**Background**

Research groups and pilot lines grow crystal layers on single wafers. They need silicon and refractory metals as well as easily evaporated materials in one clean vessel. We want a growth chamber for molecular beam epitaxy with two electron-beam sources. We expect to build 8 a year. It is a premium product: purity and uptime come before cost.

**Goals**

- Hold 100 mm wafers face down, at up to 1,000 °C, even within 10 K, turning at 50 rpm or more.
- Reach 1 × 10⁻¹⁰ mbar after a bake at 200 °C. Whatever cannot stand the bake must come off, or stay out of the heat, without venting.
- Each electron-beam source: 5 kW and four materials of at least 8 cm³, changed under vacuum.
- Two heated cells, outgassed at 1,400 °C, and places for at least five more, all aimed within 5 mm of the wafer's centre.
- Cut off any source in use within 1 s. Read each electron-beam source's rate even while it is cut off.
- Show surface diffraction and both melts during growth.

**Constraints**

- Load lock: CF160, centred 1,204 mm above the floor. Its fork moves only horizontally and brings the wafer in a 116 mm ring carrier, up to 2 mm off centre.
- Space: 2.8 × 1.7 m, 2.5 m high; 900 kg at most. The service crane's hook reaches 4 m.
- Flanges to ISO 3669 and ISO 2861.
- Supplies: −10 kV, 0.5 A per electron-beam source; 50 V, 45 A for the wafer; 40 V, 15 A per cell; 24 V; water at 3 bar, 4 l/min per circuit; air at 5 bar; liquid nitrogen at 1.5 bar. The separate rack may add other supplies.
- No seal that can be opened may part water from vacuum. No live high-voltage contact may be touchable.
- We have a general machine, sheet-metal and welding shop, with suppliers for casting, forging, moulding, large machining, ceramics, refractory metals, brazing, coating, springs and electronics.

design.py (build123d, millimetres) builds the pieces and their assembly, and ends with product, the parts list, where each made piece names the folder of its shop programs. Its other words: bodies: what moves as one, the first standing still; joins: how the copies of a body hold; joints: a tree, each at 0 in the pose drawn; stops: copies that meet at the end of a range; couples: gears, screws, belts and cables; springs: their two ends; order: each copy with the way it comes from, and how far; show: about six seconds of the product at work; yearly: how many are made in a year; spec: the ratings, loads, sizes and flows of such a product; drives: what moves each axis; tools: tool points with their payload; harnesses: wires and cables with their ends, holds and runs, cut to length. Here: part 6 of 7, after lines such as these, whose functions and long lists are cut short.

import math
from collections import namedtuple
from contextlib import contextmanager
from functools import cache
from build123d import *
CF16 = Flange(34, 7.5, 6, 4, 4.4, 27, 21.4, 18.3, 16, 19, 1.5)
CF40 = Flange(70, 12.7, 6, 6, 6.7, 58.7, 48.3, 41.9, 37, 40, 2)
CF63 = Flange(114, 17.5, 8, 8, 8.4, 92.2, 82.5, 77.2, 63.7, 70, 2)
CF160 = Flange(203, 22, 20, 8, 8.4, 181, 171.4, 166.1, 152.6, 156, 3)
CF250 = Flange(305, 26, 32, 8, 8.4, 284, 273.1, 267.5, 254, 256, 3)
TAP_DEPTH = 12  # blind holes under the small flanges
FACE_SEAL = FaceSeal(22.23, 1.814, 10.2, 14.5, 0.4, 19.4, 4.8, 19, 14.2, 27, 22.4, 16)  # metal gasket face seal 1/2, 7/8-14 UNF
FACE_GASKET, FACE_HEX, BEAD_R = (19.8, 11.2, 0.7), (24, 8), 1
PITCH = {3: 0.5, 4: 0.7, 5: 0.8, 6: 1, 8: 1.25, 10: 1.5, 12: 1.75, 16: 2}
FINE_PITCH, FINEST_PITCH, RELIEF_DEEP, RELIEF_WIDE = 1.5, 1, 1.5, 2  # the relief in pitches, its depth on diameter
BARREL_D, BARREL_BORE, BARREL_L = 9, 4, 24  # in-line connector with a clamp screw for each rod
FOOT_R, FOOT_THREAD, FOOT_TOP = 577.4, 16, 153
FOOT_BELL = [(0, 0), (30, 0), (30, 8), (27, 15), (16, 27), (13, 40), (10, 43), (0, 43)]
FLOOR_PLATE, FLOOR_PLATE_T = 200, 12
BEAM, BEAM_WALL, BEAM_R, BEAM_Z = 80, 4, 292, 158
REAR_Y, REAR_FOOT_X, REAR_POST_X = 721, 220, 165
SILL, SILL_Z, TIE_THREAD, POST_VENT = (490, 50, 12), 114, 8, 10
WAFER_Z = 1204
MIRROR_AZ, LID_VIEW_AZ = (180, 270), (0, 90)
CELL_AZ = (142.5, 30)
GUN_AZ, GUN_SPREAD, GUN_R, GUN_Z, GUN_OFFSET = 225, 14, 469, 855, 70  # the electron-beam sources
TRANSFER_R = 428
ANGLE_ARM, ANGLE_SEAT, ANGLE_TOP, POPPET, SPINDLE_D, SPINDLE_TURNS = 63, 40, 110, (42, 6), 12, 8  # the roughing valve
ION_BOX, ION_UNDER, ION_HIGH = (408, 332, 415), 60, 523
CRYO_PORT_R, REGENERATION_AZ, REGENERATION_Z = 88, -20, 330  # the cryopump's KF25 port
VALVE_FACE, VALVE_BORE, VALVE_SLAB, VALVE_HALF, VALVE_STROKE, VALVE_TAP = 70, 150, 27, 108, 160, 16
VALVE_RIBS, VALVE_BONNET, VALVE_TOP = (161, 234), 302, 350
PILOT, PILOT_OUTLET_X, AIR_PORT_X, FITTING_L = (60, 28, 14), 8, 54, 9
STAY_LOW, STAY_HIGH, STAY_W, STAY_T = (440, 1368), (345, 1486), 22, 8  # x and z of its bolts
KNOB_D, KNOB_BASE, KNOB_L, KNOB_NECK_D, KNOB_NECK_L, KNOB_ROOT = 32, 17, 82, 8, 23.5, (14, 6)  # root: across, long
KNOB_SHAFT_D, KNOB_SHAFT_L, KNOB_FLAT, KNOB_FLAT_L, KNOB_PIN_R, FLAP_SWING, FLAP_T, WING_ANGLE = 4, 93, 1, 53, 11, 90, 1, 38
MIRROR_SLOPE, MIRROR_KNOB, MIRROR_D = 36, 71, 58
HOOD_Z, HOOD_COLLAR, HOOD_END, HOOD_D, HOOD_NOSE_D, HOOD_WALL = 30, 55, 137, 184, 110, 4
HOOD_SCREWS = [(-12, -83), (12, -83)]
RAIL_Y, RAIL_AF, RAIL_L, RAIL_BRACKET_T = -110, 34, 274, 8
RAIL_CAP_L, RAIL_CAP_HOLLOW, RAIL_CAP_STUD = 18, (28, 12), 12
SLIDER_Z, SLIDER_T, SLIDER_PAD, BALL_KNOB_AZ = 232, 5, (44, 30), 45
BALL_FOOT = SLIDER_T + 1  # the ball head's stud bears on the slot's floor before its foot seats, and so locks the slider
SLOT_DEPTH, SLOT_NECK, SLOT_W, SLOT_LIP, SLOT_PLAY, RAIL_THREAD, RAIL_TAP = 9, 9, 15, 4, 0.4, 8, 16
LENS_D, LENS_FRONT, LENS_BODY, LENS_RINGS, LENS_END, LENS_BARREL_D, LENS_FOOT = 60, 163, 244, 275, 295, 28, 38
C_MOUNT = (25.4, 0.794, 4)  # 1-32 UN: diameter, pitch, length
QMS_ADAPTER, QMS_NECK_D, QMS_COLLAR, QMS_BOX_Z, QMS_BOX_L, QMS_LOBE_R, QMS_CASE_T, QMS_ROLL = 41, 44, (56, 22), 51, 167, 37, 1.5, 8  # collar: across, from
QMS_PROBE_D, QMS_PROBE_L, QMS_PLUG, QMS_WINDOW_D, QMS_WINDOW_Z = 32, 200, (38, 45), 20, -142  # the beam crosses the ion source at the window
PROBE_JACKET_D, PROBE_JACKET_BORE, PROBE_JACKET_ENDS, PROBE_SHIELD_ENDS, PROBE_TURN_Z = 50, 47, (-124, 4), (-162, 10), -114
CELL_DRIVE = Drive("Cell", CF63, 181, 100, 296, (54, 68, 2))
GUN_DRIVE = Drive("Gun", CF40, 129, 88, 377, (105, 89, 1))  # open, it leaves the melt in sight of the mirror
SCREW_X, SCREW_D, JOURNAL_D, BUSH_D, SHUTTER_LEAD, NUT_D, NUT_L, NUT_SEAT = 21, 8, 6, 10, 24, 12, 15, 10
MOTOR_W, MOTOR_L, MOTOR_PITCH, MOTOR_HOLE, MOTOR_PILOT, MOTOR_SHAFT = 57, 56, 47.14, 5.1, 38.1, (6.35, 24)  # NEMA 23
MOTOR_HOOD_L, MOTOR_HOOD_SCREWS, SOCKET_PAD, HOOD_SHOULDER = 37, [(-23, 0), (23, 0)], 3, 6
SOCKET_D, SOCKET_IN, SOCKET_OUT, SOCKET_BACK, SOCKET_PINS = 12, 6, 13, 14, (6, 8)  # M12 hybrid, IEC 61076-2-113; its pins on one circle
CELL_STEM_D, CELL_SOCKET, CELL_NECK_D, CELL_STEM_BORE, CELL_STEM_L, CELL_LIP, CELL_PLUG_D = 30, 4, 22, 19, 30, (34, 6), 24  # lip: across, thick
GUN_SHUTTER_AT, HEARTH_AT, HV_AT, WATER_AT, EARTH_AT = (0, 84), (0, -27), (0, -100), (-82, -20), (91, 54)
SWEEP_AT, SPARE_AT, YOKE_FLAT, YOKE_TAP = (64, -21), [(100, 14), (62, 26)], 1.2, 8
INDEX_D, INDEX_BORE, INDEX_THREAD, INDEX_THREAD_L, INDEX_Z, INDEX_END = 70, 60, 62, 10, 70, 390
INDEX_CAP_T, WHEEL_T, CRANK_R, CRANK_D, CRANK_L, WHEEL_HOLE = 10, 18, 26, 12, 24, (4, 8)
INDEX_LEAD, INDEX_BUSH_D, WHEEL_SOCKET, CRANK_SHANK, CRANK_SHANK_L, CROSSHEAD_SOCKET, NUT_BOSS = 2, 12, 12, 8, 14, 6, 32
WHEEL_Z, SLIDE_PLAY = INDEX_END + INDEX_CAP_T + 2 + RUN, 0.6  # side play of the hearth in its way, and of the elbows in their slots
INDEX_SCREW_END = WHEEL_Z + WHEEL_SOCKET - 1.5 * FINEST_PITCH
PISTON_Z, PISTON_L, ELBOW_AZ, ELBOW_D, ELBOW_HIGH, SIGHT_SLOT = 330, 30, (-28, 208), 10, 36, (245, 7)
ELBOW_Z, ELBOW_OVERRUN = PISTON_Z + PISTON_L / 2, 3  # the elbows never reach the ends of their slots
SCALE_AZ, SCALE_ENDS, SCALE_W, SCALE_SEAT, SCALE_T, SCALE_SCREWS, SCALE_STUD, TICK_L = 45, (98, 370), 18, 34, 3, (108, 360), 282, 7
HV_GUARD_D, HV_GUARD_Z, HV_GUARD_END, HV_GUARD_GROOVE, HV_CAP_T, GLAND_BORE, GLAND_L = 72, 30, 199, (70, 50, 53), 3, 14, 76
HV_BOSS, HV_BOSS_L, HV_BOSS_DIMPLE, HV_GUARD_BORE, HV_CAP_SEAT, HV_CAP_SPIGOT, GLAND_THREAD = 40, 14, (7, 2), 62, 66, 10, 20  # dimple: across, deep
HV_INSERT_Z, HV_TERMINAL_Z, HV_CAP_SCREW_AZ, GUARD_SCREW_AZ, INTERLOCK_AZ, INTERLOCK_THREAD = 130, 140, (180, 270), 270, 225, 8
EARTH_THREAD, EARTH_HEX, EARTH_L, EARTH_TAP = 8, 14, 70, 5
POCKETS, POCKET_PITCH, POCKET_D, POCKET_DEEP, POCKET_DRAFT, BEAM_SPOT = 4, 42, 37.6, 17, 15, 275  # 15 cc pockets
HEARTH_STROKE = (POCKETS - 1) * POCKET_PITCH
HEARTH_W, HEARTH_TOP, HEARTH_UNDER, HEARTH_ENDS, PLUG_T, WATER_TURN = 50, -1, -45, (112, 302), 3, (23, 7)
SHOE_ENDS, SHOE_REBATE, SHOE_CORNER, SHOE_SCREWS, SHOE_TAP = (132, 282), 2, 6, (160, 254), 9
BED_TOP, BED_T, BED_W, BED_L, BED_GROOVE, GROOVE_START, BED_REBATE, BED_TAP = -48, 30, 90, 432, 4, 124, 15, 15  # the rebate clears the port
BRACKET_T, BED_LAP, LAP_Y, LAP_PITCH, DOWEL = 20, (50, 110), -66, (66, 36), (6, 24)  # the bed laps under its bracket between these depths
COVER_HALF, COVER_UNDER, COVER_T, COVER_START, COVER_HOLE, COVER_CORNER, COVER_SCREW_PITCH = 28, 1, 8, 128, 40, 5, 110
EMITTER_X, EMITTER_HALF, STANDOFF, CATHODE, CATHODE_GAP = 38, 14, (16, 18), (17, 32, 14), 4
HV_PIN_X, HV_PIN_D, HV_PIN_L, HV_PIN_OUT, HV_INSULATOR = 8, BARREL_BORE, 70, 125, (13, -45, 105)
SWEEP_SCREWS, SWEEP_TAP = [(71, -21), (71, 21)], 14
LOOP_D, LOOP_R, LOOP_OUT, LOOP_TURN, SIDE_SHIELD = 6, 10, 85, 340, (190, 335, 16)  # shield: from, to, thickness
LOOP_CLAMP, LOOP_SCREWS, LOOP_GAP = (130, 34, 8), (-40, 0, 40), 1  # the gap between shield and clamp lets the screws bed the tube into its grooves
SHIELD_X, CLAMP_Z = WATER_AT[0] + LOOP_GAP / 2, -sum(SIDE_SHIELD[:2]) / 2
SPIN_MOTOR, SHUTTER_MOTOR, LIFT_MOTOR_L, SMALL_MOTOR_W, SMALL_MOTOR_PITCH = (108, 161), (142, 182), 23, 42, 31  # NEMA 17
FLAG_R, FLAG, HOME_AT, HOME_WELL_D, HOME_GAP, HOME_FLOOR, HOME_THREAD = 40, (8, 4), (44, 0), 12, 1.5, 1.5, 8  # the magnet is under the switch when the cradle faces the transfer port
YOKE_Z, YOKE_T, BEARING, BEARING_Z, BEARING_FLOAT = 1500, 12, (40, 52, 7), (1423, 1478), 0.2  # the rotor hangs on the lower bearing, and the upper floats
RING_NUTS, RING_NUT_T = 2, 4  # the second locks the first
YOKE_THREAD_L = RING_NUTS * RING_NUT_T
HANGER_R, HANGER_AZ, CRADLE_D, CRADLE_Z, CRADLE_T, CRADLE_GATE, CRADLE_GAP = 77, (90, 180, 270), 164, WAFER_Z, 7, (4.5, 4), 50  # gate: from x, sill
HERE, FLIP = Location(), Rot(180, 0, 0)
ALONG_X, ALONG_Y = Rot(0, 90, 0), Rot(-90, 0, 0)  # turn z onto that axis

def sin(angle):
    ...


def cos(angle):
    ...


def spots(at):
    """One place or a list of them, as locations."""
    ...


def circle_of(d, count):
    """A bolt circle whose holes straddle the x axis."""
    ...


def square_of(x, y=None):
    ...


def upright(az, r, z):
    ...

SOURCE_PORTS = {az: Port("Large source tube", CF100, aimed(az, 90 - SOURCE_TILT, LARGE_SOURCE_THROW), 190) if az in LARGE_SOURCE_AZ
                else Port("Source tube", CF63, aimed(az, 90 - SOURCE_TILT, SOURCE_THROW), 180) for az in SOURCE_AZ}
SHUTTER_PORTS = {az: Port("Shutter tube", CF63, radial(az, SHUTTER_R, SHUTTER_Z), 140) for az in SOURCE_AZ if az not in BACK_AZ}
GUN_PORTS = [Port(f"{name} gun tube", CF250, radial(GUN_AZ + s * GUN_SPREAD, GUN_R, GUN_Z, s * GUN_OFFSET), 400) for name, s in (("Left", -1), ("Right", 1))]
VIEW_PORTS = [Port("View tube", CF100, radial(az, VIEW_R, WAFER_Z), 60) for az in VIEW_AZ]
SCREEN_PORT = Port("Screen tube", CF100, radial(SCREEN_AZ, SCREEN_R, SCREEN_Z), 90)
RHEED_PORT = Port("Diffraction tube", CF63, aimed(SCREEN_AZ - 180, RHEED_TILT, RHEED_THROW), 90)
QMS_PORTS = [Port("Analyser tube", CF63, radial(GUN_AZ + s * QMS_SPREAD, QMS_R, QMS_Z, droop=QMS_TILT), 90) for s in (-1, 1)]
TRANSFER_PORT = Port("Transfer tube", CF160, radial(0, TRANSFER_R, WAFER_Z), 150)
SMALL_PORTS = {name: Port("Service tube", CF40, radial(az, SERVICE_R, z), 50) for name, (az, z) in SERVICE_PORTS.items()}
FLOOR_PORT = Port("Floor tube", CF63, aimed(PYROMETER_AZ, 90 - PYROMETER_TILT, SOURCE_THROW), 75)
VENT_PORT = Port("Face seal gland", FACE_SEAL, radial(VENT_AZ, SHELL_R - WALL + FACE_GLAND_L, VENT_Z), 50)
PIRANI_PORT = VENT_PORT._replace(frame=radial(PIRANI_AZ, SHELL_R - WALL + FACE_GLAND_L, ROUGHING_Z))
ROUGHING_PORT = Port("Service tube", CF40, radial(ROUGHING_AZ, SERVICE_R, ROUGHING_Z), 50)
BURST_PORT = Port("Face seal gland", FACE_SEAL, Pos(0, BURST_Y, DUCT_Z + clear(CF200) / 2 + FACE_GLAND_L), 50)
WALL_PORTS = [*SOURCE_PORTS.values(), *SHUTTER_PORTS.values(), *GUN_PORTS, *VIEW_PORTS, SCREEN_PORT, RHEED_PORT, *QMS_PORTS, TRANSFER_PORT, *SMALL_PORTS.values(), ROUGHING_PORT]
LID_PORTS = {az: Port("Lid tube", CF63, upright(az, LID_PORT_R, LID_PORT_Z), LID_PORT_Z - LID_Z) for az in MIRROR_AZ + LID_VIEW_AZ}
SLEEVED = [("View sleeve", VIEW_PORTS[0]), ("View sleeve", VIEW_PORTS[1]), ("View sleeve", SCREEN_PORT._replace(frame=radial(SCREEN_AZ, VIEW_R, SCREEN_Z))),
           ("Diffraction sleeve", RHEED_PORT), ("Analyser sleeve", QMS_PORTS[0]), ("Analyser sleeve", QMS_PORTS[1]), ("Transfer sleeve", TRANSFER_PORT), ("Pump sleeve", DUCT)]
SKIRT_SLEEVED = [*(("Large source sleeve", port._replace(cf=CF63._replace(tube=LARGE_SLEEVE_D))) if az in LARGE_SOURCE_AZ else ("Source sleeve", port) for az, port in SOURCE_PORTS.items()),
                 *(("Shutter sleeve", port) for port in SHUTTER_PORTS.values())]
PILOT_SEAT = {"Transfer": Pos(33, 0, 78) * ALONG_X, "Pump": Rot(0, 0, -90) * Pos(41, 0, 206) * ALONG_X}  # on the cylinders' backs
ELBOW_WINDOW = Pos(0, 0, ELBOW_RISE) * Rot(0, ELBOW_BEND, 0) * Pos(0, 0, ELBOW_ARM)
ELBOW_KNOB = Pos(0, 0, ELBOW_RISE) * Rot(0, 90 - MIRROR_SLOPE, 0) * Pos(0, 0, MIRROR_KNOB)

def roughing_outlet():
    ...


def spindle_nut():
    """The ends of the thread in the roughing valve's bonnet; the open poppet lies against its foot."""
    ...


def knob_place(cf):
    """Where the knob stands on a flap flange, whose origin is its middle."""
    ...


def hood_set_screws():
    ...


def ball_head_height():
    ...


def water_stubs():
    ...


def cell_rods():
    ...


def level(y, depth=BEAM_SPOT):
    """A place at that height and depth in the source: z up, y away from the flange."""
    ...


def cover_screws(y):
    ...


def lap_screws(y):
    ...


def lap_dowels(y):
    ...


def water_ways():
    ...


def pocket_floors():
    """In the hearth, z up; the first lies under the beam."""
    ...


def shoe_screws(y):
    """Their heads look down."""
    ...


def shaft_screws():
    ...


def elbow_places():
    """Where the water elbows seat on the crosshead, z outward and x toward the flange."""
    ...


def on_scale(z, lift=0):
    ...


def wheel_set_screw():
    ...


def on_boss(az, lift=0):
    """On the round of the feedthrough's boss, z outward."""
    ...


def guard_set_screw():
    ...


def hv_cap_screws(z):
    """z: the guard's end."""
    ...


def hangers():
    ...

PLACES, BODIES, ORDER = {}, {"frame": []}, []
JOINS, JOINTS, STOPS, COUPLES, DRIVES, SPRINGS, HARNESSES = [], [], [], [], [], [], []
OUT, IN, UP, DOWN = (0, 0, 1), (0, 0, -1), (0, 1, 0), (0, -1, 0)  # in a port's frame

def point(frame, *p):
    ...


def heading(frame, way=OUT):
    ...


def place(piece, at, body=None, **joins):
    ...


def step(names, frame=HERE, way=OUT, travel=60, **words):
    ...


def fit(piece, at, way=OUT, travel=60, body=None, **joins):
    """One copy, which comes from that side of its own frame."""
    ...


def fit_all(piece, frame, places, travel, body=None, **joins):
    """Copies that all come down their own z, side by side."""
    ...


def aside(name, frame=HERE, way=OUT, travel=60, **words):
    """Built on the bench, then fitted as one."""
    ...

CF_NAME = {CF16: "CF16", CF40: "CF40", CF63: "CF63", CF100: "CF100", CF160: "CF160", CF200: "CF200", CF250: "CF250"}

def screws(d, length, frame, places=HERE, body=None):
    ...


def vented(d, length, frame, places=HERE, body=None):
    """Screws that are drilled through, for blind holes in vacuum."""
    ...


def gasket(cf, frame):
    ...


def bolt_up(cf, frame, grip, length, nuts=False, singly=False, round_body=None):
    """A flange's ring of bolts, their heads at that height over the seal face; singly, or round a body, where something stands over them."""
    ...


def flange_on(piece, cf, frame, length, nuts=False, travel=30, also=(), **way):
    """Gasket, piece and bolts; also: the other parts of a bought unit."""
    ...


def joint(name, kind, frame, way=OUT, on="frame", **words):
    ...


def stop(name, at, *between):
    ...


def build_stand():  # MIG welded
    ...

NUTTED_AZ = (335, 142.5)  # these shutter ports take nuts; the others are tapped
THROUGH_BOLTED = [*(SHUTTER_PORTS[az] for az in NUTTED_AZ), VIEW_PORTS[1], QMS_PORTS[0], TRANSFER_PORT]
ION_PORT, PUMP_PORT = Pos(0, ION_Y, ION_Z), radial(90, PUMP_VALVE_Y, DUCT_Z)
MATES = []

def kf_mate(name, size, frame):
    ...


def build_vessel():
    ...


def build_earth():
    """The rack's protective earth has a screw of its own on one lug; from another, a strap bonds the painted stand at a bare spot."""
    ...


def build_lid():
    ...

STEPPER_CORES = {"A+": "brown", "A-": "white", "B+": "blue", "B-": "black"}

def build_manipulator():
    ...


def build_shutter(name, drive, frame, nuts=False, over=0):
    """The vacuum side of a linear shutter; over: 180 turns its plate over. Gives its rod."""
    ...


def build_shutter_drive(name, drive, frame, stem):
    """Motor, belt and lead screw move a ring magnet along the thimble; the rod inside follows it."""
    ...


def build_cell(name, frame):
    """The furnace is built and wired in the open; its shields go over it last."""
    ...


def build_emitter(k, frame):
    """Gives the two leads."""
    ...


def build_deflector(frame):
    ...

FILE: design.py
def build_gun(k, frame):
    face, name = frame * Pos(0, 0, CF250.thick), f"hearth {k}"
    index, hv, water, crank = face * Pos(*HEARTH_AT), face * Pos(*HV_AT), face * Pos(*WATER_AT), f"hearth {k} crank"
    gasket(CF250, frame)
    with aside(f"gun {k}", frame, travel=BED_L + 10):
        flange = fit("Gun flange", frame)
        bracket = fit("Bed bracket", frame, IN, weld=flange)
        fit_all("Bed dowel", frame, [at * FLIP for at in lap_dowels(LAP_Y + 14)], 15, press=bracket)
        gasket(CF40, index)
        with aside(f"{name} bellows", frame, travel=10):
            neck = fit("Index neck", index)
            bellows = fit("Hearth bellows", index * Pos(0, 0, INDEX_Z + INDEX_THREAD_L), weld=neck)
            head = fit("Crosshead", index, body=name)
        bolt_up(CF40, index, CF40.thick, 20, singly=True)
        axis, sole, shaft_end = frame * Pos(*HEARTH_AT), BED_TOP - BED_GROOVE, index * Pos(0, 0, PISTON_Z + CROSSHEAD_SOCKET)
        with aside(name, frame, IN, 490):
            with aside(f"{name} shaft", frame):  # vacuum brazed, and leak tested under water pressure
                hearth = fit("Hearth", axis, body=name)
                fit("Hearth plug", axis * Pos(0, 0, -HEARTH_ENDS[1]), IN, body=name, braze=hearth)
                fit("Hearth shaft", index, body=name, braze=hearth)
            shoe = fit("Hearth shoe", frame * level(sole, 0), IN, body=name)
            vented(4, 12, frame, shoe_screws((sole + HEARTH_UNDER + SHOE_REBATE) / 2), name)
            fit_all("Water seal", shaft_end, water_ways(), 5, name)
            fit("Shaft seal", shaft_end, travel=5, body=name)
        bed = fit("Gun bed", frame, DOWN, 30)
        screws(8, 30, frame, [at * FLIP for at in lap_screws(BED_TOP - BED_T)])
        screws(5, 40, index * Pos(0, 0, PISTON_Z + PISTON_L + NUT_L - NUT_SEAT), shaft_screws(), name)
        fit("Hearth liner", axis * pocket_floors()[k], travel=30, body=name, rests=hearth)  # for germanium; silicon and refractory metals are melted bare
        leads = build_emitter(k, frame)
        barrels = [fit("Barrel connector", hv * Pos(s * HV_PIN_X, 0, -HV_PIN_L), travel=BARREL_L, clamp=lead) for s, lead in zip((1, -1), leads)]
        flange_on("HV feedthrough", CF40, hv, 20, travel=80)
        JOINS.extend([barrel, f"HV feedthrough-{k}", "clamp"] for barrel in barrels)
        build_deflector(frame)
        fit("Side shield", frame * Pos(SHIELD_X, 0), UP)
        fit("Hearth cover", frame * level(COVER_UNDER))
        vented(6, 70, frame, cover_screws(COVER_UNDER + COVER_T))
        gasket(CF40, water)
        with aside(f"gun {k} water", path=[heading(frame, way) for way in ((0, 0, 3), (-LOOP_D / 2, 0, 0), (0, 0, 390))]):
            gland = fit("Water flange", water)
            loop = fit("Cooling loop", frame * Pos(*WATER_AT), IN, 100, solder=gland)
        bolt_up(CF40, water, CF40.thick, 20)
        clamp = frame * Pos(SHIELD_X - LOOP_GAP, WATER_AT[1], CLAMP_Z) * Rot(0, -90, 0)
        fit("Loop clamp", clamp, travel=20)
        screws(6, 20, clamp * Pos(0, 0, LOOP_CLAMP[2]), [(x, 0) for x in LOOP_SCREWS])
        fit_all("Water union", water * Pos(0, 0, LOOP_OUT), [(0, -LOOP_R), (0, LOOP_R)], 20, crimp=loop)  # compression ferrules
        fit("Index tube", index, travel=300)  # its end is skimmed at fitting, until the slots meet the crosshead's ports
        for p in elbow_places():
            fit("Water elbow", index * p, travel=20, body=name)
        nut = place("Index nut", index * Pos(0, 0, PISTON_Z + PISTON_L - NUT_SEAT), name, press=head)
        screw = place("Index screw", index, crank)
        step([nut, screw], frame, travel=190)
        cap = fit("Index cap", index * Pos(0, 0, INDEX_END))
        fit("Index bush", index * Pos(0, 0, INDEX_END + INDEX_CAP_T) * FLIP, IN, press=cap)
        wheel_at = index * Pos(0, 0, WHEEL_Z)
        wheel = fit("Hand wheel", wheel_at, body=crank)
        fit("Set screw M6x16", wheel_at * wheel_set_screw(), body=crank)
        fit("Crank pin", wheel_at * Pos(0, CRANK_R, WHEEL_T), body=crank, press=wheel)
        fit("Index scale", index * on_scale(0), travel=10)
        screws(3, 6, index, [on_scale(z, SCALE_T) for z in SCALE_SCREWS])
        fit("Thumb screw", index * on_scale(SCALE_STUD, SCALE_T), travel=10)
        for at in SPARE_AT:
            flange_on("Blank CF16", CF16, face * Pos(*at), 16)
        flange_on("Sweep feedthrough", CF16, face * Pos(*SWEEP_AT), 16, travel=50, round_body=(10, 420))
        fit("Earth post", face * Pos(*EARTH_AT), travel=15)
        shutter = f"gun shutter {k}", GUN_DRIVE, face * Pos(*GUN_SHUTTER_AT)
        stem = build_shutter(*shutter, over=180 * (k - 1))  # the two sources have their analysers on opposite sides
    bolt_up(CF250, frame, CF250.thick, 45)
    with aside(f"gun {k} plug", frame, travel=110):
        fit("HV guard", hv)
        fit("Interlock switch", hv * on_boss(INTERLOCK_AZ), travel=20)
        fit("HV plug insert", hv, travel=160)
        fit("HV cap", hv * Pos(0, 0, HV_GUARD_END), travel=15)
        for at in hv_cap_screws(HV_GUARD_END):
            fit("Button screw M3x8", hv * at, travel=9)
        step([place(part, hv * Pos(0, 0, HV_GUARD_END + HV_CAP_T)) for part in ("HV gland", "HV gland boot")], frame, travel=15)
    fit("Set screw M6x16", hv * guard_set_screw(), travel=20)  # locks and earths the guard
    build_shutter_drive(*shutter, stem)

    if k == 1:
        MATES.append([hearth, "pocket 15cc", point(frame, 0, HEARTH_TOP - POCKET_DEEP, -BEAM_SPOT), heading(frame, UP)])
        MATES.append(["Hearth liner-1", "liner 15cc"])
    joint(name, "slide", index * Pos(0, 0, ELBOW_Z), IN, range=[0, HEARTH_STROKE])
    stop(name, 0, head, cap)
    stop(name, HEARTH_STROKE, shoe, bed)
    joint(crank, "hinge", index * Pos(0, 0, INDEX_END))
    SPRINGS.append({"copy": bellows, "from": ["frame", point(index, 0, 0, INDEX_Z + INDEX_THREAD_L)], "to": [name, point(index, 0, 0, PISTON_Z)]})
    COUPLES.append({"follows": crank, "drive": name, "ratio": 360 / INDEX_LEAD, "between": [screw, nut], "unit": True})


def hand_knob(name, at, seat, sense=1):
    """A magnetic rotary feedthrough, whose neck is laser welded in before the rotor goes on; gives its shaft."""
    base = fit("Knob base", at * Rot(0, 0, min(sense, 0) * FLAP_SWING), travel=KNOB_SHAFT_L + 5, weld=seat)
    unit = [fit("Knob", at, travel=KNOB_SHAFT_L + KNOB_BASE + 1, body=name), base]
    joint(name, "hinge", at, (0, 0, sense), range=[0, FLAP_SWING], holds_by=unit)
    for end in (0, FLAP_SWING):
        stop(name, end, *unit)
    return unit[0]


def build_window(name, port, window, length, nuts, roll=0, sense=1):
    """A window over a flap flange; sense -1 turns the flange round, and so brings the knob to the other side."""
    cf, size = port.cf, CF_NAME[port.cf]
    facing, over = port.frame * Pos(0, 0, cf.thick / 2) * Rot(0, 0, roll), 90 - 90 * sense
    middle = facing * Rot(0, over, 0)
    gasket(cf, port.frame)
    with aside(name, port.frame, travel=30):
        flange = fit(f"Flap flange {size}", middle)
        shaft = hand_knob(name, middle * knob_place(cf) * Rot(0, 0, over), flange, sense)
        fit(f"Flap {size}", facing * Pos(0, 0, -KNOB_FLAT - FLAP_T), IN, 40, name, weld=shaft)
    outer = port.frame * Pos(0, 0, cf.thick)
    gasket(cf, outer)
    step([place(f"{window} frame", outer), place(f"{window} glass", outer)], outer, travel=30)
    bolt_up(cf, port.frame, 2 * cf.thick, length, nuts)


def build_mirror(name, frame, sense):
    """The melt lies a little to the side: the knob's first 2 degrees bring it to the middle of the window."""
    gasket(CF63, frame)
    with aside(name, frame, travel=30):
        arm = fit("Elbow arm", frame * ELBOW_WINDOW)
        fit("Tapped flange CF63", frame * ELBOW_WINDOW, weld=arm)
        shaft = hand_knob(name, frame * ELBOW_KNOB, arm, sense)
        fit("Mirror", frame * ELBOW_KNOB * Pos(KNOB_FLAT, 0, -MIRROR_KNOB) * ALONG_X, (sin(MIRROR_SLOPE), 0, cos(MIRROR_SLOPE)), 80, name, weld=shaft)
        riser = fit("Elbow riser", frame, IN, 90, weld=arm)
        fit("Flange CF63", frame * FLIP, weld=riser)
    bolt_up(CF63, frame, CF63.thick, 45, True, singly=True)
    flange_on("Window CF63 frame", CF63, frame * ELBOW_WINDOW * Rot(0, 0, 90), 35, also=["Window CF63 glass"])


def build_camera(frame):
    slider = frame * Pos(0, RAIL_Y + RAIL_AF / 2, SLIDER_Z)
    with aside("camera hood", frame, travel=40):
        fit("Camera hood", frame)
        fit("Rail bracket", frame * Pos(0, 0, HOOD_Z), IN)
        behind = frame * Pos(0, 0, HOOD_Z - RAIL_BRACKET_T) * Rot(0, 180, 0)
        screws(4, 16, behind, HOOD_SCREWS)
        fit("Camera rail", frame * Pos(0, RAIL_Y, HOOD_Z))
        fit("Bolt M8x20", behind * Pos(0, RAIL_Y), travel=21)
    for at in hood_set_screws():
        fit("Set screw M6x16", frame * at, travel=17)
    with aside("camera", frame, travel=130):
        fit("Rail slider", slider)
        fit("Ball head", slider * Pos(0, BALL_FOOT) * ALONG_Y * Rot(0, 0, BALL_KNOB_AZ))
        step([place(part, frame) for part in ("Lens", "Lens mount", "Camera")], frame, UP)
    fit("Rail cap", frame * Pos(0, RAIL_Y, HOOD_Z + RAIL_L), travel=RAIL_CAP_STUD + 1)


def build_analyser(name, port, roll):
    frame, nuts = port.frame, port in THROUGH_BOLTED
    top, reach = frame * Pos(0, 0, QMS_ADAPTER), 10 - PROBE_SHIELD_ENDS[0]
    gasket(CF63, frame)
    with aside(name, frame, travel=reach):  # laser welded, and leak tested under water pressure
        shield = fit("Probe shield", frame)
        jacket = fit("Probe jacket", frame, travel=reach, weld=shield)
        adapter = fit("Analyser adapter", frame, travel=20, weld=[shield, jacket])
        fit_all("Water stub", frame, water_stubs(), 10, weld=adapter)
    bolt_up(CF63, frame, CF63.thick, 45 if nuts else 35, nuts)
    flange_on("Flux analyser probe", CF40, top, 20, travel=QMS_PROBE_L + 10)
    step([place(part, top * Rot(0, 0, roll)) for part in ("Flux analyser", "Flux analyser case")], top)


def face_seal_on(piece, frame):
    fit("Face seal gasket", frame, travel=8)
    fit(piece, frame * Pos(0, 0, FACE_GASKET[2]), travel=FACE_SEAL.nut_l)


def gate_valve(name, frame):
    """Bolted on from behind the port's flange; gives the frame of its far face."""
    kind, top = name.split()[0].capitalize(), frame * Pos(0, VALVE_TOP, VALVE_FACE / 2) * ALONG_Y
    gasket(CF160, frame)
    body, gate, actuator = place(f"{kind} valve body", frame), place(f"{kind} valve gate", frame, name), place(f"{kind} valve actuator", top)
    step([body, gate, actuator], frame, travel=30)
    bolt_up(CF160, frame * FLIP, CF160.thick, 35, singly=True)
    seat = top * PILOT_SEAT[kind]
    for side, way in ((1, "opening"), (-1, "closing")):
        HARNESSES.append({
            "name": f"{name} {way} air",
            "ends": {"pilot": {"on": actuator, "by": "fitting", "at": point(seat, side * PILOT_OUTLET_X, 0, PILOT[2] + FITTING_L), "out": heading(seat)},
                     "cylinder": {"on": actuator, "by": "fitting", "at": point(seat, side * AIR_PORT_X, 0, FITTING_L), "out": heading(seat)}},
            "runs": [["pilot", 100, point(seat, side * (PILOT_OUTLET_X + AIR_PORT_X) / 2, 0, 52), "cylinder"]],
            "cables": [{"kind": "PU hose 6x4", "d": 6, "from": "pilot", "to": "cylinder"}]})
    joint(name, "slide", frame * Pos(0, 0, VALVE_FACE / 2), UP, range=[0, VALVE_STROKE])
    for at in (0, VALVE_STROKE):
        stop(name, at, gate, body)
    DRIVES.append({"joint": name, "by": [actuator, gate], "rated": 900, "peak": 1100, "speed": 80, "brake": False})  # piston of 50 at 5 to 6 bar
    return frame * Pos(0, 0, VALVE_FACE)


def roughing_valve(name, frame):
    gasket(CF40, frame)
    unit = step([place("Roughing valve spindle", frame, name), place("Roughing valve body", frame)], frame, travel=30)
    bolt_up(CF40, frame, CF40.thick, 20, round_body=(22, 200))
    kf_mate(unit[1], 40, frame * roughing_outlet())
    joint(name, "screw", frame * Pos(0, 0, ANGLE_TOP), pitch=FINE_PITCH, range=[0, 360 * SPINDLE_TURNS])
    for at in (0, 360 * SPINDLE_TURNS):
        stop(name, at, *unit)


def build_pumps():
    roughing_valve("roughing valve", ROUGHING_PORT.frame)
    face_seal_on("Pirani gauge", PIRANI_PORT.frame)
    face_seal_on("Burst disc", BURST_PORT.frame)
    gasket(CF160, ION_PORT)
    step([place("Ion pump", ION_PORT), place("Ion pump magnets", ION_PORT)])
    bolt_up(CF160, ION_PORT * FLIP, CF160.thick, 45, singly=True)
    flange_on("Sublimator shroud", CF160, ION_PORT * Pos(0, 0, ION_HIGH), 55, True, 350, singly=True)
    flange_on("Sublimator", CF40, ION_PORT * Pos(0, 0, ION_HIGH + CF160.thick), 20, travel=320)
    cold = gate_valve("pump valve", PUMP_PORT)
    flange_on("Cryopump", CF160, cold, 35, singly=True)
    kf_mate("Cryopump-1", 25, cold * upright(REGENERATION_AZ, CRYO_PORT_R, REGENERATION_Z))
    lock = gate_valve("transfer valve", TRANSFER_PORT.frame)
    bolt_up(CF160, lock, CF160.thick + 3, 35)  # these wait for the load lock's flange
    rise = math.degrees(math.atan2(STAY_LOW[1] - STAY_HIGH[1], STAY_HIGH[0] - STAY_LOW[0]))
    fit("Valve stay", Pos(STAY_LOW[0], VALVE_HALF, STAY_LOW[1]) * ALONG_Y * Rot(0, 0, rise), travel=20)
    fit_all("Bolt M8x20", Pos(0, VALVE_HALF + STAY_T), [Pos(x, 0, z) * ALONG_Y for x, z in (STAY_LOW, STAY_HIGH)], 21)


def build_machine():
    build_stand()
    build_vessel()
    build_earth()
    build_lid()
    build_manipulator()
    for az, port in SOURCE_PORTS.items():
        if az not in CELL_AZ:
            flange_on(f"Blank {CF_NAME[port.cf]}", port.cf, port.frame, 45)
    for az, port in SHUTTER_PORTS.items():
        if az not in CELL_AZ:
            flange_on("Blank CF63", CF63, port.frame, 45 if az in NUTTED_AZ else 35, az in NUTTED_AZ)
    build_window("pyrometer flap", FLOOR_PORT, "Window CF63", 55, False)
    build_window("front flap", VIEW_PORTS[0], "Window CF100", 55, False, sense=-1)
    build_window("side flap", VIEW_PORTS[1], "Window CF100", 70, True)
    build_window("screen flap", SCREEN_PORT, "Screen", 55, False, roll=180)
    build_window("lid flap 1", LID_PORTS[0], "Window CF63", 60, True, roll=-90, sense=-1)
    build_window("lid flap 2", LID_PORTS[90], "Window CF63", 55, False, roll=-90)
    for k, az in enumerate(MIRROR_AZ, 1):
        build_mirror(f"mirror {k}", LID_PORTS[az].frame, 1 if az < GUN_AZ else -1)
    face_seal_on("Vent valve", VENT_PORT.frame)
    for name, port in SMALL_PORTS.items():
        flange_on(name, CF40, port.frame, 20, travel=60, round_body=(32, 400))
    build_pumps()
    for k, az in enumerate(CELL_AZ, 1):
        build_cell(f"cell {k}", SOURCE_PORTS[az].frame)
        shutter = f"cell shutter {k}", CELL_DRIVE, SHUTTER_PORTS[az].frame * Rot(0, 0, 180)
        build_shutter_drive(*shutter, build_shutter(*shutter, az in NUTTED_AZ))
    gasket(CF63, RHEED_PORT.frame)
    fit("Diffraction gun", RHEED_PORT.frame, travel=100)
    bolt_up(CF63, RHEED_PORT.frame, CF63.thick, 35, singly=True)
    for k, port in enumerate(GUN_PORTS, 1):
        build_gun(k, port.frame)
    for k, (port, roll) in enumerate(zip(QMS_PORTS, (QMS_ROLL, -QMS_ROLL)), 1):
        build_analyser(f"analyser {k}", port, roll)
    build_camera(SCREEN_PORT.frame)


build_machine()


# ======== The product
def thread(d, pitch, z0, z1, at=HERE, male=False):
    return [{"male": male, "d": d, "pitch": pitch, "from": point(p, 0, 0, z0), "to": point(p, 0, 0, z1)} for p in spots(at)]


def made(material, finish, *names):
    return {name: {"folder": name.lower().replace(" ", "_"), "material": material, "finish": finish} for name in names}


def unit(bought, *parts):
    """The parts of one bought thing: name, material, finish, grams."""
    return {name: {"bought": bought, "material": material, "finish": finish, "grams": grams} for name, material, finish, grams in parts}


STEEL, ALUMINIUM, VACUUM_STEEL = "stainless steel 304", "aluminium 6061-T6", "stainless steel 316L"
BRIGHT, MATT = "electropolished stainless", "stainless"
GREY, LIGHT_GREY, RED, BLACK, VALVE_BLUE = "#9b9b9b paint", "#cfcfcf paint", "#a80f12 paint", "black anodised", "#a4a9c8 paint"
ISO = {"Bolt": "ISO4017", "Screw": "ISO4762", "Button screw": "ISO7380", "Set screw": "ISO4026", "Nut": "ISO4032", "Lock nut": "ISO4035"}
GASKET_GRAMS = {"CF16": 3, "CF40": 13, "CF63": 38, "CF100": 58, "CF160": 85, "CF200": 111, "CF250": 140}
VENTED_GRAMS = {(4, 12): 1.8, (6, 20): 7, (6, 70): 17, (6, 80): 19}

PIECES = {
    **made("mild steel S235", GREY, "Base beam", "Foot sleeve", "Corner cap", "Gusset", "Leg", "Leg post", "Post cap", "Tie pad", "Floor plate"),
    **made("mild steel S235", LIGHT_GREY, "Rear sill", "Rear post", "Rear rail"),
    **made("mild steel S235", "#bdb3aa paint", "Tie plate"),
    **made(VACUUM_STEEL, BRIGHT, "Shell", "Dished floor", "Rim flange", "Vessel lug", "Lid", "Stay lug", "Lid tube", "Floor tube", *dict.fromkeys(port.tube for port in WALL_PORTS),
           "Pump duct", "Duct saddle", "Duct branch", "Duct plate", "Duct tail", "Nitrogen jacket", "Nitrogen flange", "Nitrogen feed", "Nitrogen vent",
           "Shroud floor ring", "Shroud top ring", "Inner skin", "Outer skin", "Shroud roof", "Shroud skirt", "Source divider", *dict(SLEEVED),
           "Inner skirt", *dict(SKIRT_SLEEVED), "Left gun arch", "Right gun arch", "Long skirt foot", "Short skirt foot",
           "Well inner skin", "Well outer skin", "Well foot", "Well bridge", "Face seal gland", "Probe shield", "Probe jacket", "Water stub"),
    **made("stainless steel 316LN", BRIGHT, "Tapped flange CF40", "Flange CF63", "Tapped flange CF63", "Flange CF100", "Tapped flange CF100", "Flange CF160",
           "Tapped flange CF250", "Head flange", "Analyser adapter"),
    **made(VACUUM_STEEL, MATT, "Flap flange CF100", "Flap flange CF63", "Flap CF100", "Flap CF63", "Elbow arm", "Elbow riser", "Valve stay", "Cell flange", "Cell stem",
           "Cell thimble flange", "Gun thimble flange", "Cell thimble", "Gun thimble",
           "Bed bracket", "Loop clamp", "Water flange", "Index neck", "Hearth bellows", "Hearth shaft", "Crosshead", "Crank pin", "Earth post", "Index scale",
           "Heater stem", "Home well", "Lift flange", "Lift bellows", "Lift rod", "Yoke arm", "Rotor", "Rotor plate", "Rotor wheel", "Bearing spacer", "Ring nut", "Stop collar", "Main shutter shaft"),
    **made(VACUUM_STEEL, "polished stainless", "Mirror"),
    **made("stainless steel 316LN", "#a3c585 paint", "Gun flange"),  # heat-proof paint on the air side only
    **made("stainless steel 430", MATT, "Cell shutter rod", "Gun shutter rod", "Pole plate"),
    **made(ALUMINIUM, "anodised aluminium", "Cell drive housing", "Gun drive housing", "Magnet carriage", "Index tube", "Index cap", "Hand wheel", "HV guard", "Lift column", "Rotary motor hood", "Lift motor hood",
           "Camera rail", "Rail cap"),
    **made(ALUMINIUM, "#b4bade anodised", "Rail slider"),
    **made(ALUMINIUM, BLACK, "Drive nose", "Motor plate", "Shutter motor hood", "Camera hood", "Rail bracket"),
    **made(ALUMINIUM, RED, "Belt cap"),
    **made(ALUMINIUM, "#7a0c0e paint", "HV cap"),
    **made("bronze CuAl10", "bronze", "Rod guide", "Lift yoke", "Pinion", "Hearth shoe"),
    **made("copper OFHC", "copper", "Hearth", "Hearth plug", "Hearth cover", "Side shield", "Shroud pan", "Gun bed", "Pole block"),
    **made("copper OFHC", "nickel", "Cooling loop"),
    **made("molybdenum", "molybdenum", "Cathode block", "Former block", "Beam former", "Anode", "Short HV lead", "Long HV lead",
           "Heater lead", "Heater strap", "Cradle ring", "Cradle hanger", "Wafer carrier", "Retaining ring", "Main shutter plate", "Gun shutter plate", "Cell head"),
    **made("tantalum", "tantalum", "Cell shutter plate", "Inner shield", "Outer shield", "Shield cap", "Base shield", "Base spacer", "Cell rod", "Cell filament",
           "Heater shield", "Second heater shield", "Heater shield cup", "Heater can", "Can collar", "Heater spider"),
    **made("graphite", "graphite", "Heater element", "Hearth liner"),
    **made("ceramic PBN", "white ceramic", "Crucible", "Filament ring", "Foot ring", "Filament seat", "Lead sleeve", "Heater backing", "Leg bush"),
    **made("ceramic BN", "white ceramic", "Shield spacer", "Lead guide", "Couple bush"),
    **made("FR4", "green", "Cell position board", "Gun position board", "Limit board"),
    **{name: {"bought": f"{ISO[kind]} {size}", "finish": MATT} for name in PLACES for kind, _, size in [name.rpartition(" ")] if kind in ISO and size[0] == "M"},
    "Bed dowel": {"bought": f"ISO2338 {DOWEL[0]}x{DOWEL[1]}", "finish": MATT},
    **{f"Gasket {size}": {"bought": f"CF copper gasket {size}", "material": "copper", "finish": "copper", "grams": grams} for size, grams in GASKET_GRAMS.items()},
    **unit("metal seal gasket 1/2 face seal", ("Face seal gasket", "stainless steel 316", "silver", 1.16)),
    **unit("rubber grommet for a 6 mm hole, 6 x 4, 1.5 mm panel", ("Grommet", "rubber", "black rubber", 0.23)),
    **unit("copper wire seal 612 x 2", ("Wire seal", "copper", "copper", 54)),
    **unit("hex flange bolt M10 x 80, A4-80, silver plated, EN 1665", ("Lid bolt", STEEL, MATT, 62)),
    **unit("molybdenum socket cap screw M3 x 8", ("Heater screw", "molybdenum", "molybdenum", 1.2)),
    **unit("molybdenum socket cap screw M3 x 12", ("Terminal screw", "molybdenum", "molybdenum", 1.5)),
    **unit("molybdenum vented socket cap screw M4 x 8", ("Standoff screw", "molybdenum", "molybdenum", 2.3)),
    **unit("molybdenum vented socket cap screw M4 x 20", ("Cathode screw", "molybdenum", "molybdenum", 3.5)),
    **unit("molybdenum socket set screw M3 x 6", ("Filament screw", "molybdenum", "molybdenum", 0.4)),
    **unit("molybdenum socket set screw M4 x 8", ("Lead set screw", "molybdenum", "molybdenum", 0.9)),
    **unit("boron nitride cap screw M3 x 12", ("Ceramic screw", "ceramic BN", "white ceramic", 0.3)),
    **unit("graphite foil washer 3.2 x 6 x 0.5", ("Foil washer", "graphite", "graphite", 0.015)),
    **{f"Vented screw M{d}x{length}": {"bought": f"vented socket cap screw M{d} x {length}, A4, silver plated", "material": STEEL, "finish": MATT, "grams": grams,
                                       "threads": thread(d, PITCH[d], 0, -length, male=True)} for (d, length), grams in VENTED_GRAMS.items()},
    **unit("in-line barrel clamp connector, beryllium copper, bore 4, two screws, 75 A", ("Barrel connector", "copper", "copper", 10)),
    **unit("metal C-seal 7.2 x 4.6 x 1.6, silver plated", ("Water seal", "stainless steel 316", "silver", 0.15)),
    **unit("metal C-seal 31.8 x 28.6 x 1.6, silver plated", ("Shaft seal", "stainless steel 316", "silver", 0.75)),
    **unit("all-metal angle valve, CF40 to KF40, hand wheel, bakeable", ("Roughing valve body", STEEL, MATT, 1050), ("Roughing valve spindle", STEEL, MATT, 300)),
    **unit("Pirani vacuum gauge, metal sealed, face seal 1/2 female, 1000 to 5e-4 mbar, 24 V 1 W", ("Pirani gauge", STEEL, MATT, 230)),
    **unit("screw-in Hall switch M8 x 1, probe 6.5, with M8 socket, 5 V", ("Home switch", STEEL, MATT, 20)),
    **unit("magnet SmCo 4 x 3, welded into a stainless M4 screw", ("Home magnet", STEEL, MATT, 1.9)),
    **unit("knurled thumb screw M3 x 6, A2, DIN 464", ("Thumb screw", STEEL, MATT, 3.6)),
    **unit("CF blank flange CF16, stainless", ("Blank CF16", STEEL, MATT, 45)),
    **unit("CF blank flange CF63, stainless", ("Blank CF63", STEEL, BRIGHT, 1300)),
    **unit("CF blank flange CF100, stainless", ("Blank CF100", STEEL, BRIGHT, 2620)),
    **unit("levelling foot M16 x 100, base 60, 800 kg", ("Foot base", "PA6-GF30", "#5a5870 plastic", 60), ("Foot stud", STEEL, MATT, 160)),
    **unit("vacuum viewport CF100, view 94", ("Window CF100 frame", STEEL, MATT, 1520), ("Window CF100 glass", "glass", "clear blue", 85)),
    **unit("vacuum viewport CF63, view 62", ("Window CF63 frame", STEEL, MATT, 880), ("Window CF63 glass", "glass", "clear", 38)),
    **unit("phosphor screen on lead glass, CF100", ("Screen frame", STEEL, BRIGHT, 1520), ("Screen glass", "glass", "clear", 140)),
    **unit("magnetic rotary feedthrough, weld neck, hand knob with brake and stops", ("Knob base", STEEL, MATT, 110), ("Knob", STEEL, MATT, 190)),
    **unit("vacuum gate valve CF160, bakeable compact air cylinder, solenoid pilot 5/2 24 V 2 W, position switches", ("Transfer valve body", STEEL, VALVE_BLUE, 13500), ("Transfer valve gate", STEEL, MATT, 2400),
           ("Transfer valve actuator", "aluminium", "#5c5c5c paint", 1540)),
    **unit("vacuum gate valve CF160, bakeable air cylinder, solenoid pilot 5/2 24 V 2 W, position switches", ("Pump valve body", STEEL, VALVE_BLUE, 13500), ("Pump valve gate", STEEL, MATT, 2400),
           ("Pump valve actuator", "aluminium", VALVE_BLUE, 3400)),
    **unit("panel socket M12 hybrid, 4 pins of 6 A and 4 of 0.5 A, solder cups", ("Motor socket", "brass", "brass", 12)),
    **unit("ion getter pump 500 l/s, CF160 at both ends, 7 kV", ("Ion pump", STEEL, MATT, 48000), ("Ion pump magnets", "ferrite magnet", "#d6b394 paint", 76000)),
    **unit("sublimation pump cryoshroud CF160, two KF40 nitrogen lines", ("Sublimator shroud", STEEL, BRIGHT, 8500)),
    **unit("titanium sublimation cartridge CF40, 3 filaments, 50 A", ("Sublimator", STEEL, MATT, 950)),
    **unit("two-stage cold pump with wide vessel, CF160 inlet, 800 l/s", ("Cryopump", STEEL, "#9a9660 paint", 16000)),
    **unit("cross-beam quadrupole mass analyser CF40, 24 V 50 W", ("Flux analyser probe", STEEL, MATT, 900), ("Flux analyser", "aluminium", "anodised aluminium", 1700),
           ("Flux analyser case", "aluminium", "#f26d6d paint", 280)),
    **unit("residual gas analyser CF40, 100 u, 24 V 40 W", ("Gas analyser", STEEL, "#303030 paint", 2400)),
    **unit("vacuum gauge CF40, hot ion, 24 V 16 W", ("Ion gauge", STEEL, MATT, 720)),
    **unit("all-metal vent valve, face seal 1/2 female, 6.35 tube", ("Vent valve", STEEL, MATT, 190)),
    **unit("all-metal vacuum burst disc, face seal 1/2 female, opens at 0.5 bar", ("Burst disc", STEEL, MATT, 170)),
    **unit("electron diffraction gun 15 kV, CF63", ("Diffraction gun", STEEL, "#807d8c paint", 7450)),
    **unit("machine vision camera with zoom lens, 5 V 3 W", ("Lens", "aluminium", BLACK, 610), ("Lens mount", "aluminium", "chrome", 70), ("Camera", "aluminium", RED, 85)),
    **unit("camera ball head, M6 studs", ("Ball head", "aluminium", BLACK, 90)),
    **unit("stepper motor NEMA 23 x 56, four leads, 24 V 2.8 A, 1.2 N m", ("Shutter motor", "laminated steel", "#262626 paint", 700), ("Shutter motor shaft", STEEL, "ground steel", 12)),

    **unit("high-helix lead screw 8 x 24 with nut, ends machined", ("Cell shutter screw", STEEL, MATT, 78), ("Gun shutter screw", STEEL, MATT, 58), ("Shutter nut", "bronze", "bronze", 8)),
    **unit("lead screw Tr8 x 2 with collar and nut", ("Index screw", STEEL, MATT, 80), ("Index nut", "bronze", "bronze", 8)),
    **unit("lead screw stepper motor 17 x 23, Tr8 x 2, four leads, 24 V 1.3 A", ("Lift motor", "laminated steel", GREY, 150), ("Lift screw", STEEL, MATT, 24), ("Lift nut", "bronze", "bronze", 8)),
    **unit("magnetic rotary feedthrough CF16, 8 mm shaft, with stepper motor and home sensor, 24 V 1.7 A, 0.45 N m", ("Rotation drive", STEEL, MATT, 950), ("Rotation drive shaft", STEEL, MATT, 30)),
    **unit("magnetic rotary feedthrough CF16, long, with stepper motor and home sensor, 24 V 1.7 A, 0.45 N m", ("Main shutter drive", STEEL, MATT, 1000), ("Main shutter drive shaft", STEEL, MATT, 20)),
    **unit("thin section bearing 40 x 52 x 7, 440C, radial play C4, dry lubricated", ("Bearing inner ring", "stainless steel 440C", "ground steel", 15), ("Bearing outer ring", "stainless steel 440C", "ground steel", 18)),
    **unit("sintered flanged bush 6 x 10 x 6", ("Screw bush", "sintered bronze", "bronze", 4)),
    **unit("sintered flanged bush 6 x 10 x 12", ("Locating bush", "sintered bronze", "bronze", 5.5)),
    **unit("sintered flanged bush 8 x 12 x 16, dry, graphite filled, for 250 C", ("Index bush", "sintered bronze", "bronze", 10)),
    **unit("timing pulley GT2, 30 teeth, 6 mm belt, clamp hub, bore 6", ("Pulley", "aluminium", "aluminium", 11)),
    **unit("timing pulley GT2, 30 teeth, 6 mm belt, clamp hub, bore 6.35", ("Motor pulley", "aluminium", "aluminium", 11)),
    **unit("timing belt round-tooth 2 mm, 6 wide, endless, 166 long, 83 teeth", ("Belt", "rubber", "black rubber", 1.3)),
    **unit("ring magnet SmCo 26 x 16.4 x 26, two-pole Halbach, 0.45 T in the bore", ("Ring magnet", "magnet SmCo", "nickel", 70)),
    **unit("disc magnet SmCo 4 x 3", ("Lift magnet", "magnet SmCo", "nickel", 0.3)),
    **unit("block magnet SmCo 80 x 20 x 15", ("Deflection magnet", "magnet SmCo", "nickel", 200)),
    **unit("beam sweep coils, X and Y, 12 V 2 A, in a welded stainless can", ("Sweep coil", STEEL, MATT, 400)),
    **unit("alumina standoff 16 x 18, M4, 12 kV", ("Emitter standoff", "ceramic Al2O3", "white ceramic", 14)),
    **unit("ground alumina pin 4 x 16", ("Cathode key", "ceramic Al2O3", "white ceramic", 0.8)),
    **unit("tungsten emitter filament 10 V 25 A", ("Emitter filament", "tungsten", "tungsten", 1.5)),
    **unit("electrical vacuum feedthrough CF40, 2 x 50 A, 12 kV", ("HV feedthrough", STEEL, MATT, 780)),
    **unit("plug insert, 2 x 50 A, 12 kV, with screw terminals", ("HV plug insert", "PEEK", "#c8b894 plastic", 240)),
    **unit("screw-in plunger switch M8 x 1, shut when pressed, with M8 socket, 24 V 0.5 A", ("Interlock switch", STEEL, MATT, 10)),
    **unit("screened cable gland M20 with boot", ("HV gland", "brass", "nickel", 120), ("HV gland boot", "PA6", "black plastic", 10)),
    **unit("electrical vacuum feedthrough CF16, 4 x 5 A, with socket", ("Sweep feedthrough", STEEL, MATT, 210)),
    **unit("weldable vacuum feedthrough, 2 x 15 A on tantalum pins, and type C thermocouple, with socket", ("Cell feedthrough", STEEL, MATT, 230)),
    **unit("vacuum feedthrough CF40, 2 x 50 A and type C thermocouple, with sockets", ("Heater feedthrough", STEEL, MATT, 900)),
    **unit("compression union 6 mm", ("Water union", STEEL, MATT, 30)),
    **unit("compression elbow 6 mm, M10 x 1", ("Water elbow", STEEL, MATT, 60)),
    **unit("silicon wafer 100 mm", ("Wafer", "crystal silicon", "dark grey", 9.6)),
}
PIECES["Belt"]["flexible"] = PIECES["Grommet"]["flexible"] = PIECES["Cell filament"]["flexible"] = True
PIECES["Wafer"]["prop"] = True

VALVE_THREADS = [*thread(8, PITCH[8], 0, VALVE_TAP, circle_of(CF160.circle, CF160.bolts)), *thread(8, PITCH[8], VALVE_FACE, VALVE_FACE - VALVE_TAP, circle_of(CF160.circle, CF160.bolts)),
                 *thread(8, PITCH[8], VALVE_HALF, VALVE_HALF - VALVE_TAP + 2, Pos(0, STAY_LOW[1] - WAFER_Z, STAY_LOW[0] - TRANSFER_R) * ALONG_X)]
THREADS = {
    "Foot stud": thread(FOOT_THREAD, PITCH[FOOT_THREAD], FOOT_BELL[-1][1], FOOT_TOP - FLOOR_PLATE_T, male=True),
    "Foot sleeve": thread(FOOT_THREAD, PITCH[FOOT_THREAD], 0, BEAM / 2),
    "Rear sill": thread(FOOT_THREAD, PITCH[FOOT_THREAD], 0, SILL[2], [(-REAR_FOOT_X, 0), (REAR_FOOT_X, 0)]),
    "Emitter standoff": thread(4, PITCH[4], 0, 6.5) + thread(4, PITCH[4], STANDOFF[1], STANDOFF[1] - 6.5),
    "Sweep coil": thread(6, PITCH[6], 0, SWEEP_TAP, SWEEP_SCREWS),
    "Lid bolt": thread(10, PITCH[10], 0, -80, male=True),
    "Heater screw": thread(3, PITCH[3], 0, -8, male=True),
    "Filament screw": thread(3, PITCH[3], 0, -6, male=True),
    **{name: thread(3, PITCH[3], 0, -12, male=True) for name in ("Terminal screw", "Ceramic screw")},
    **{name: thread(4, PITCH[4], 0, -8, male=True) for name in ("Lead set screw", "Standoff screw")},
    "Cathode screw": thread(4, PITCH[4], 0, -20, male=True),
    "Interlock switch": thread(INTERLOCK_THREAD, FINEST_PITCH, 16, 3, male=True),
    "HV guard": thread(INTERLOCK_THREAD, FINEST_PITCH, 16, 0, on_boss(INTERLOCK_AZ)),
    "Cell rod": thread(3, PITCH[3], 0, -CELL_LIP[1], male=True),
    "Cell stem": thread(3, PITCH[3], -CELL_STEM_L, CELL_LIP[1] - CELL_STEM_L, cell_rods()),
    "Home magnet": thread(4, PITCH[4], 0, -6, male=True),
    "Home switch": thread(HOME_THREAD, FINEST_PITCH, 0, -10, male=True),
    "Roughing valve body": thread(SPINDLE_D, FINE_PITCH, *spindle_nut()),
    "Roughing valve spindle": thread(SPINDLE_D, FINE_PITCH, ANGLE_SEAT + POPPET[1], ANGLE_TOP, male=True),
    "Thumb screw": thread(3, PITCH[3], 0, -6, male=True),
    "Transfer valve body": VALVE_THREADS,
    "Pump valve body": VALVE_THREADS,
    "Ion pump": thread(8, PITCH[8], 0, CF160.thick, circle_of(CF160.circle, CF160.bolts)),
    "Face seal gland": thread(FACE_SEAL.thread, FACE_SEAL.pitch, -FACE_SEAL.nose_l, -FACE_SEAL.male, male=True),
    **{name: thread(FACE_SEAL.thread, FACE_SEAL.pitch, -FACE_SEAL.female, 0) for name in ("Vent valve", "Burst disc", "Pirani gauge")},
    "Camera rail": thread(RAIL_THREAD, PITCH[RAIL_THREAD], 0, RAIL_TAP, [HERE, Pos(0, 0, RAIL_L) * FLIP]),
    "Rail cap": thread(RAIL_THREAD, PITCH[RAIL_THREAD], 0, -RAIL_CAP_STUD, male=True),
    "Sublimator shroud": thread(6, PITCH[6], CF160.thick, CF160.thick - TAP_DEPTH, circle_of(CF40.circle, CF40.bolts)),
    "Ball head": thread(6, PITCH[6], -BALL_FOOT - SLOT_DEPTH, 0, male=True) + thread(6, PITCH[6], ball_head_height(), ball_head_height() + 6, male=True),
    "Lens": thread(6, PITCH[6], -LENS_FOOT, 8 - LENS_FOOT, Pos(0, 0, SLIDER_Z) * ALONG_Y) + thread(*C_MOUNT[:2], LENS_END, LENS_END + C_MOUNT[2], male=True),
    "Camera": thread(*C_MOUNT[:2], LENS_END, LENS_END + 2 * C_MOUNT[2]),
    "Lift motor": thread(3, PITCH[3], 0, 4.5, square_of(SMALL_MOTOR_PITCH)) + thread(3, PITCH[3], LIFT_MOTOR_L, LIFT_MOTOR_L - 6, square_of(SMALL_MOTOR_PITCH)),
    "Rotation drive": thread(3, PITCH[3], SPIN_MOTOR[1], SPIN_MOTOR[1] - 6, square_of(SMALL_MOTOR_PITCH)),
    "Main shutter drive": thread(3, PITCH[3], SHUTTER_MOTOR[1], SHUTTER_MOTOR[1] - 6, square_of(SMALL_MOTOR_PITCH)),
    "Shutter motor": thread(3, PITCH[3], -MOTOR_L, 6 - MOTOR_L, MOTOR_HOOD_SCREWS),
    "Motor socket": thread(SOCKET_D, FINEST_PITCH, 0, -SOCKET_IN, male=True),
    "Water elbow": thread(ELBOW_D, FINEST_PITCH, -9, 0, male=True),  # a taper thread with sealant
    "Index neck": thread(INDEX_THREAD, FINE_PITCH, INDEX_Z, INDEX_Z + INDEX_THREAD_L, male=True),
    "Index tube": thread(INDEX_THREAD, FINE_PITCH, INDEX_Z, INDEX_Z + INDEX_THREAD_L) + thread(INDEX_THREAD, FINE_PITCH, INDEX_END, INDEX_END - INDEX_THREAD_L),
    "Index screw": thread(SCREW_D, FINEST_PITCH, INDEX_SCREW_END, WHEEL_Z - 2, male=True),
    "Hand wheel": thread(SCREW_D, FINEST_PITCH, 0, WHEEL_SOCKET),
    "Index cap": thread(INDEX_THREAD, FINE_PITCH, 0, -INDEX_THREAD_L, male=True),
    "HV cap": thread(GLAND_THREAD, FINE_PITCH, HV_CAP_T, -HV_CAP_SPIGOT),
    "HV gland": thread(GLAND_THREAD, FINE_PITCH, 0, -10, male=True),
    "Earth post": thread(EARTH_THREAD, PITCH[EARTH_THREAD], 0, -10, male=True),
    "Gun flange": thread(EARTH_THREAD, PITCH[EARTH_THREAD], CF250.thick, CF250.thick - TAP_DEPTH, EARTH_AT),
    "Lift yoke": thread(BEARING[0], FINEST_PITCH, BEARING_Z[0] - YOKE_THREAD_L - YOKE_Z, BEARING_Z[0] - YOKE_Z, male=True),
    "Ring nut": thread(BEARING[0], FINEST_PITCH, 0, -RING_NUT_T),
    "Cradle hanger": thread(4, PITCH[4], 0, 1 - CRADLE_T, male=True),
    "Cradle ring": thread(4, PITCH[4], CRADLE_T, 0, hangers()),
}
for name, threads in THREADS.items():
    PIECES[name]["threads"] = threads

# Supplies, all from the rack, compressor and chiller that stand apart; each line ends at a socket or fitting on the machine:
#   24 V DC, 20 A: four shutter motors (2.8 A), rotation and main shutter (1.7 A) and lift (1.3 A), each on pins 1 to 4 of the M12 socket in its hood; analysers (2 A), ion and Pirani gauges, valve pilots and position switches
#   5 V DC, 0.1 A, on pins 5 to 8 of the same sockets: the Hall switches at both ends of the lift and of each linear shutter, and the home sensors of the two rotary drives;
#     at its own M8 socket: the home switch, which finds the transfer angle on the rotor itself
#   -10 kV, 0.5 A with 10 V, 25 A for the filament: each electron-beam source, by the cable in its HV gland; return by its earth post; 12 V, 2 A: its sweep coils, whose steady part centres the spot
#   24 V, 0.1 A: the interlock loop of each -10 kV supply, by a line of its own to the M8 socket of the switch in the HV guard; when it opens, the supply drops out and earths the cable
#   50 V, 45 A: substrate heater (1.12 ohm; 2 kW holds the wafer at 1000 C); 40 V, 15 A: each cell (2.5 ohm when outgassed at 1400 C); each with a type C thermocouple to its controller
#   7 kV: ion pump; 6 V, 50 A: sublimator; -15 kV: diffraction gun; 5 V, 0.6 A: camera, at its socket, and from it the iris; 5 V, 0.2 A: zoom, by its flying lead
#   air at 5 to 6 bar: gate valves; water at 3 bar, 4 l/min: each hearth, and each side shield, which cools cover, bed, poles and coils; 1 l/min: each analyser's shield; liquid nitrogen at 1.5 bar: the KF40 lines
#   dry nitrogen at 0.2 bar: vent valve; protective earth, 16 mm2: the free screw on a vessel lug
#   turbo pump cart: the roughing valve's KF40, for pump-down and bake with the pump valve shut; the cryopump's KF25 valve, to regenerate it
# The rack must fuse each supply, and cut heaters and high voltage on loss of water (a flow switch in each return at the chiller) or vacuum, on overheating, on an open interlock loop
# and at its stop button; it starts filaments and ion pump, and opens the pump valve, only once the Pirani gauge is at the foot of its range. No mains reaches the machine.
# For a bake, the water is blown out, and the HV plugs, shutter drives, lift column, home switch, analyser and gauge heads, camera, valve pilots and all hoses come off;
# the gates lock shut without air, and the rotary drives' motors stand outside the tent.
SCREEN = SCREEN_PORT.frame


def lens_lead(motor, start, end):
    cores = [[f"{motor} {phase}", str(pin), str(pin), colour, 0.2] for pin, (phase, colour) in enumerate(STEPPER_CORES.items(), 1)]
    return {"kind": "4x0.14 cable", "d": 4, "from": start, "to": end, "cores": cores}
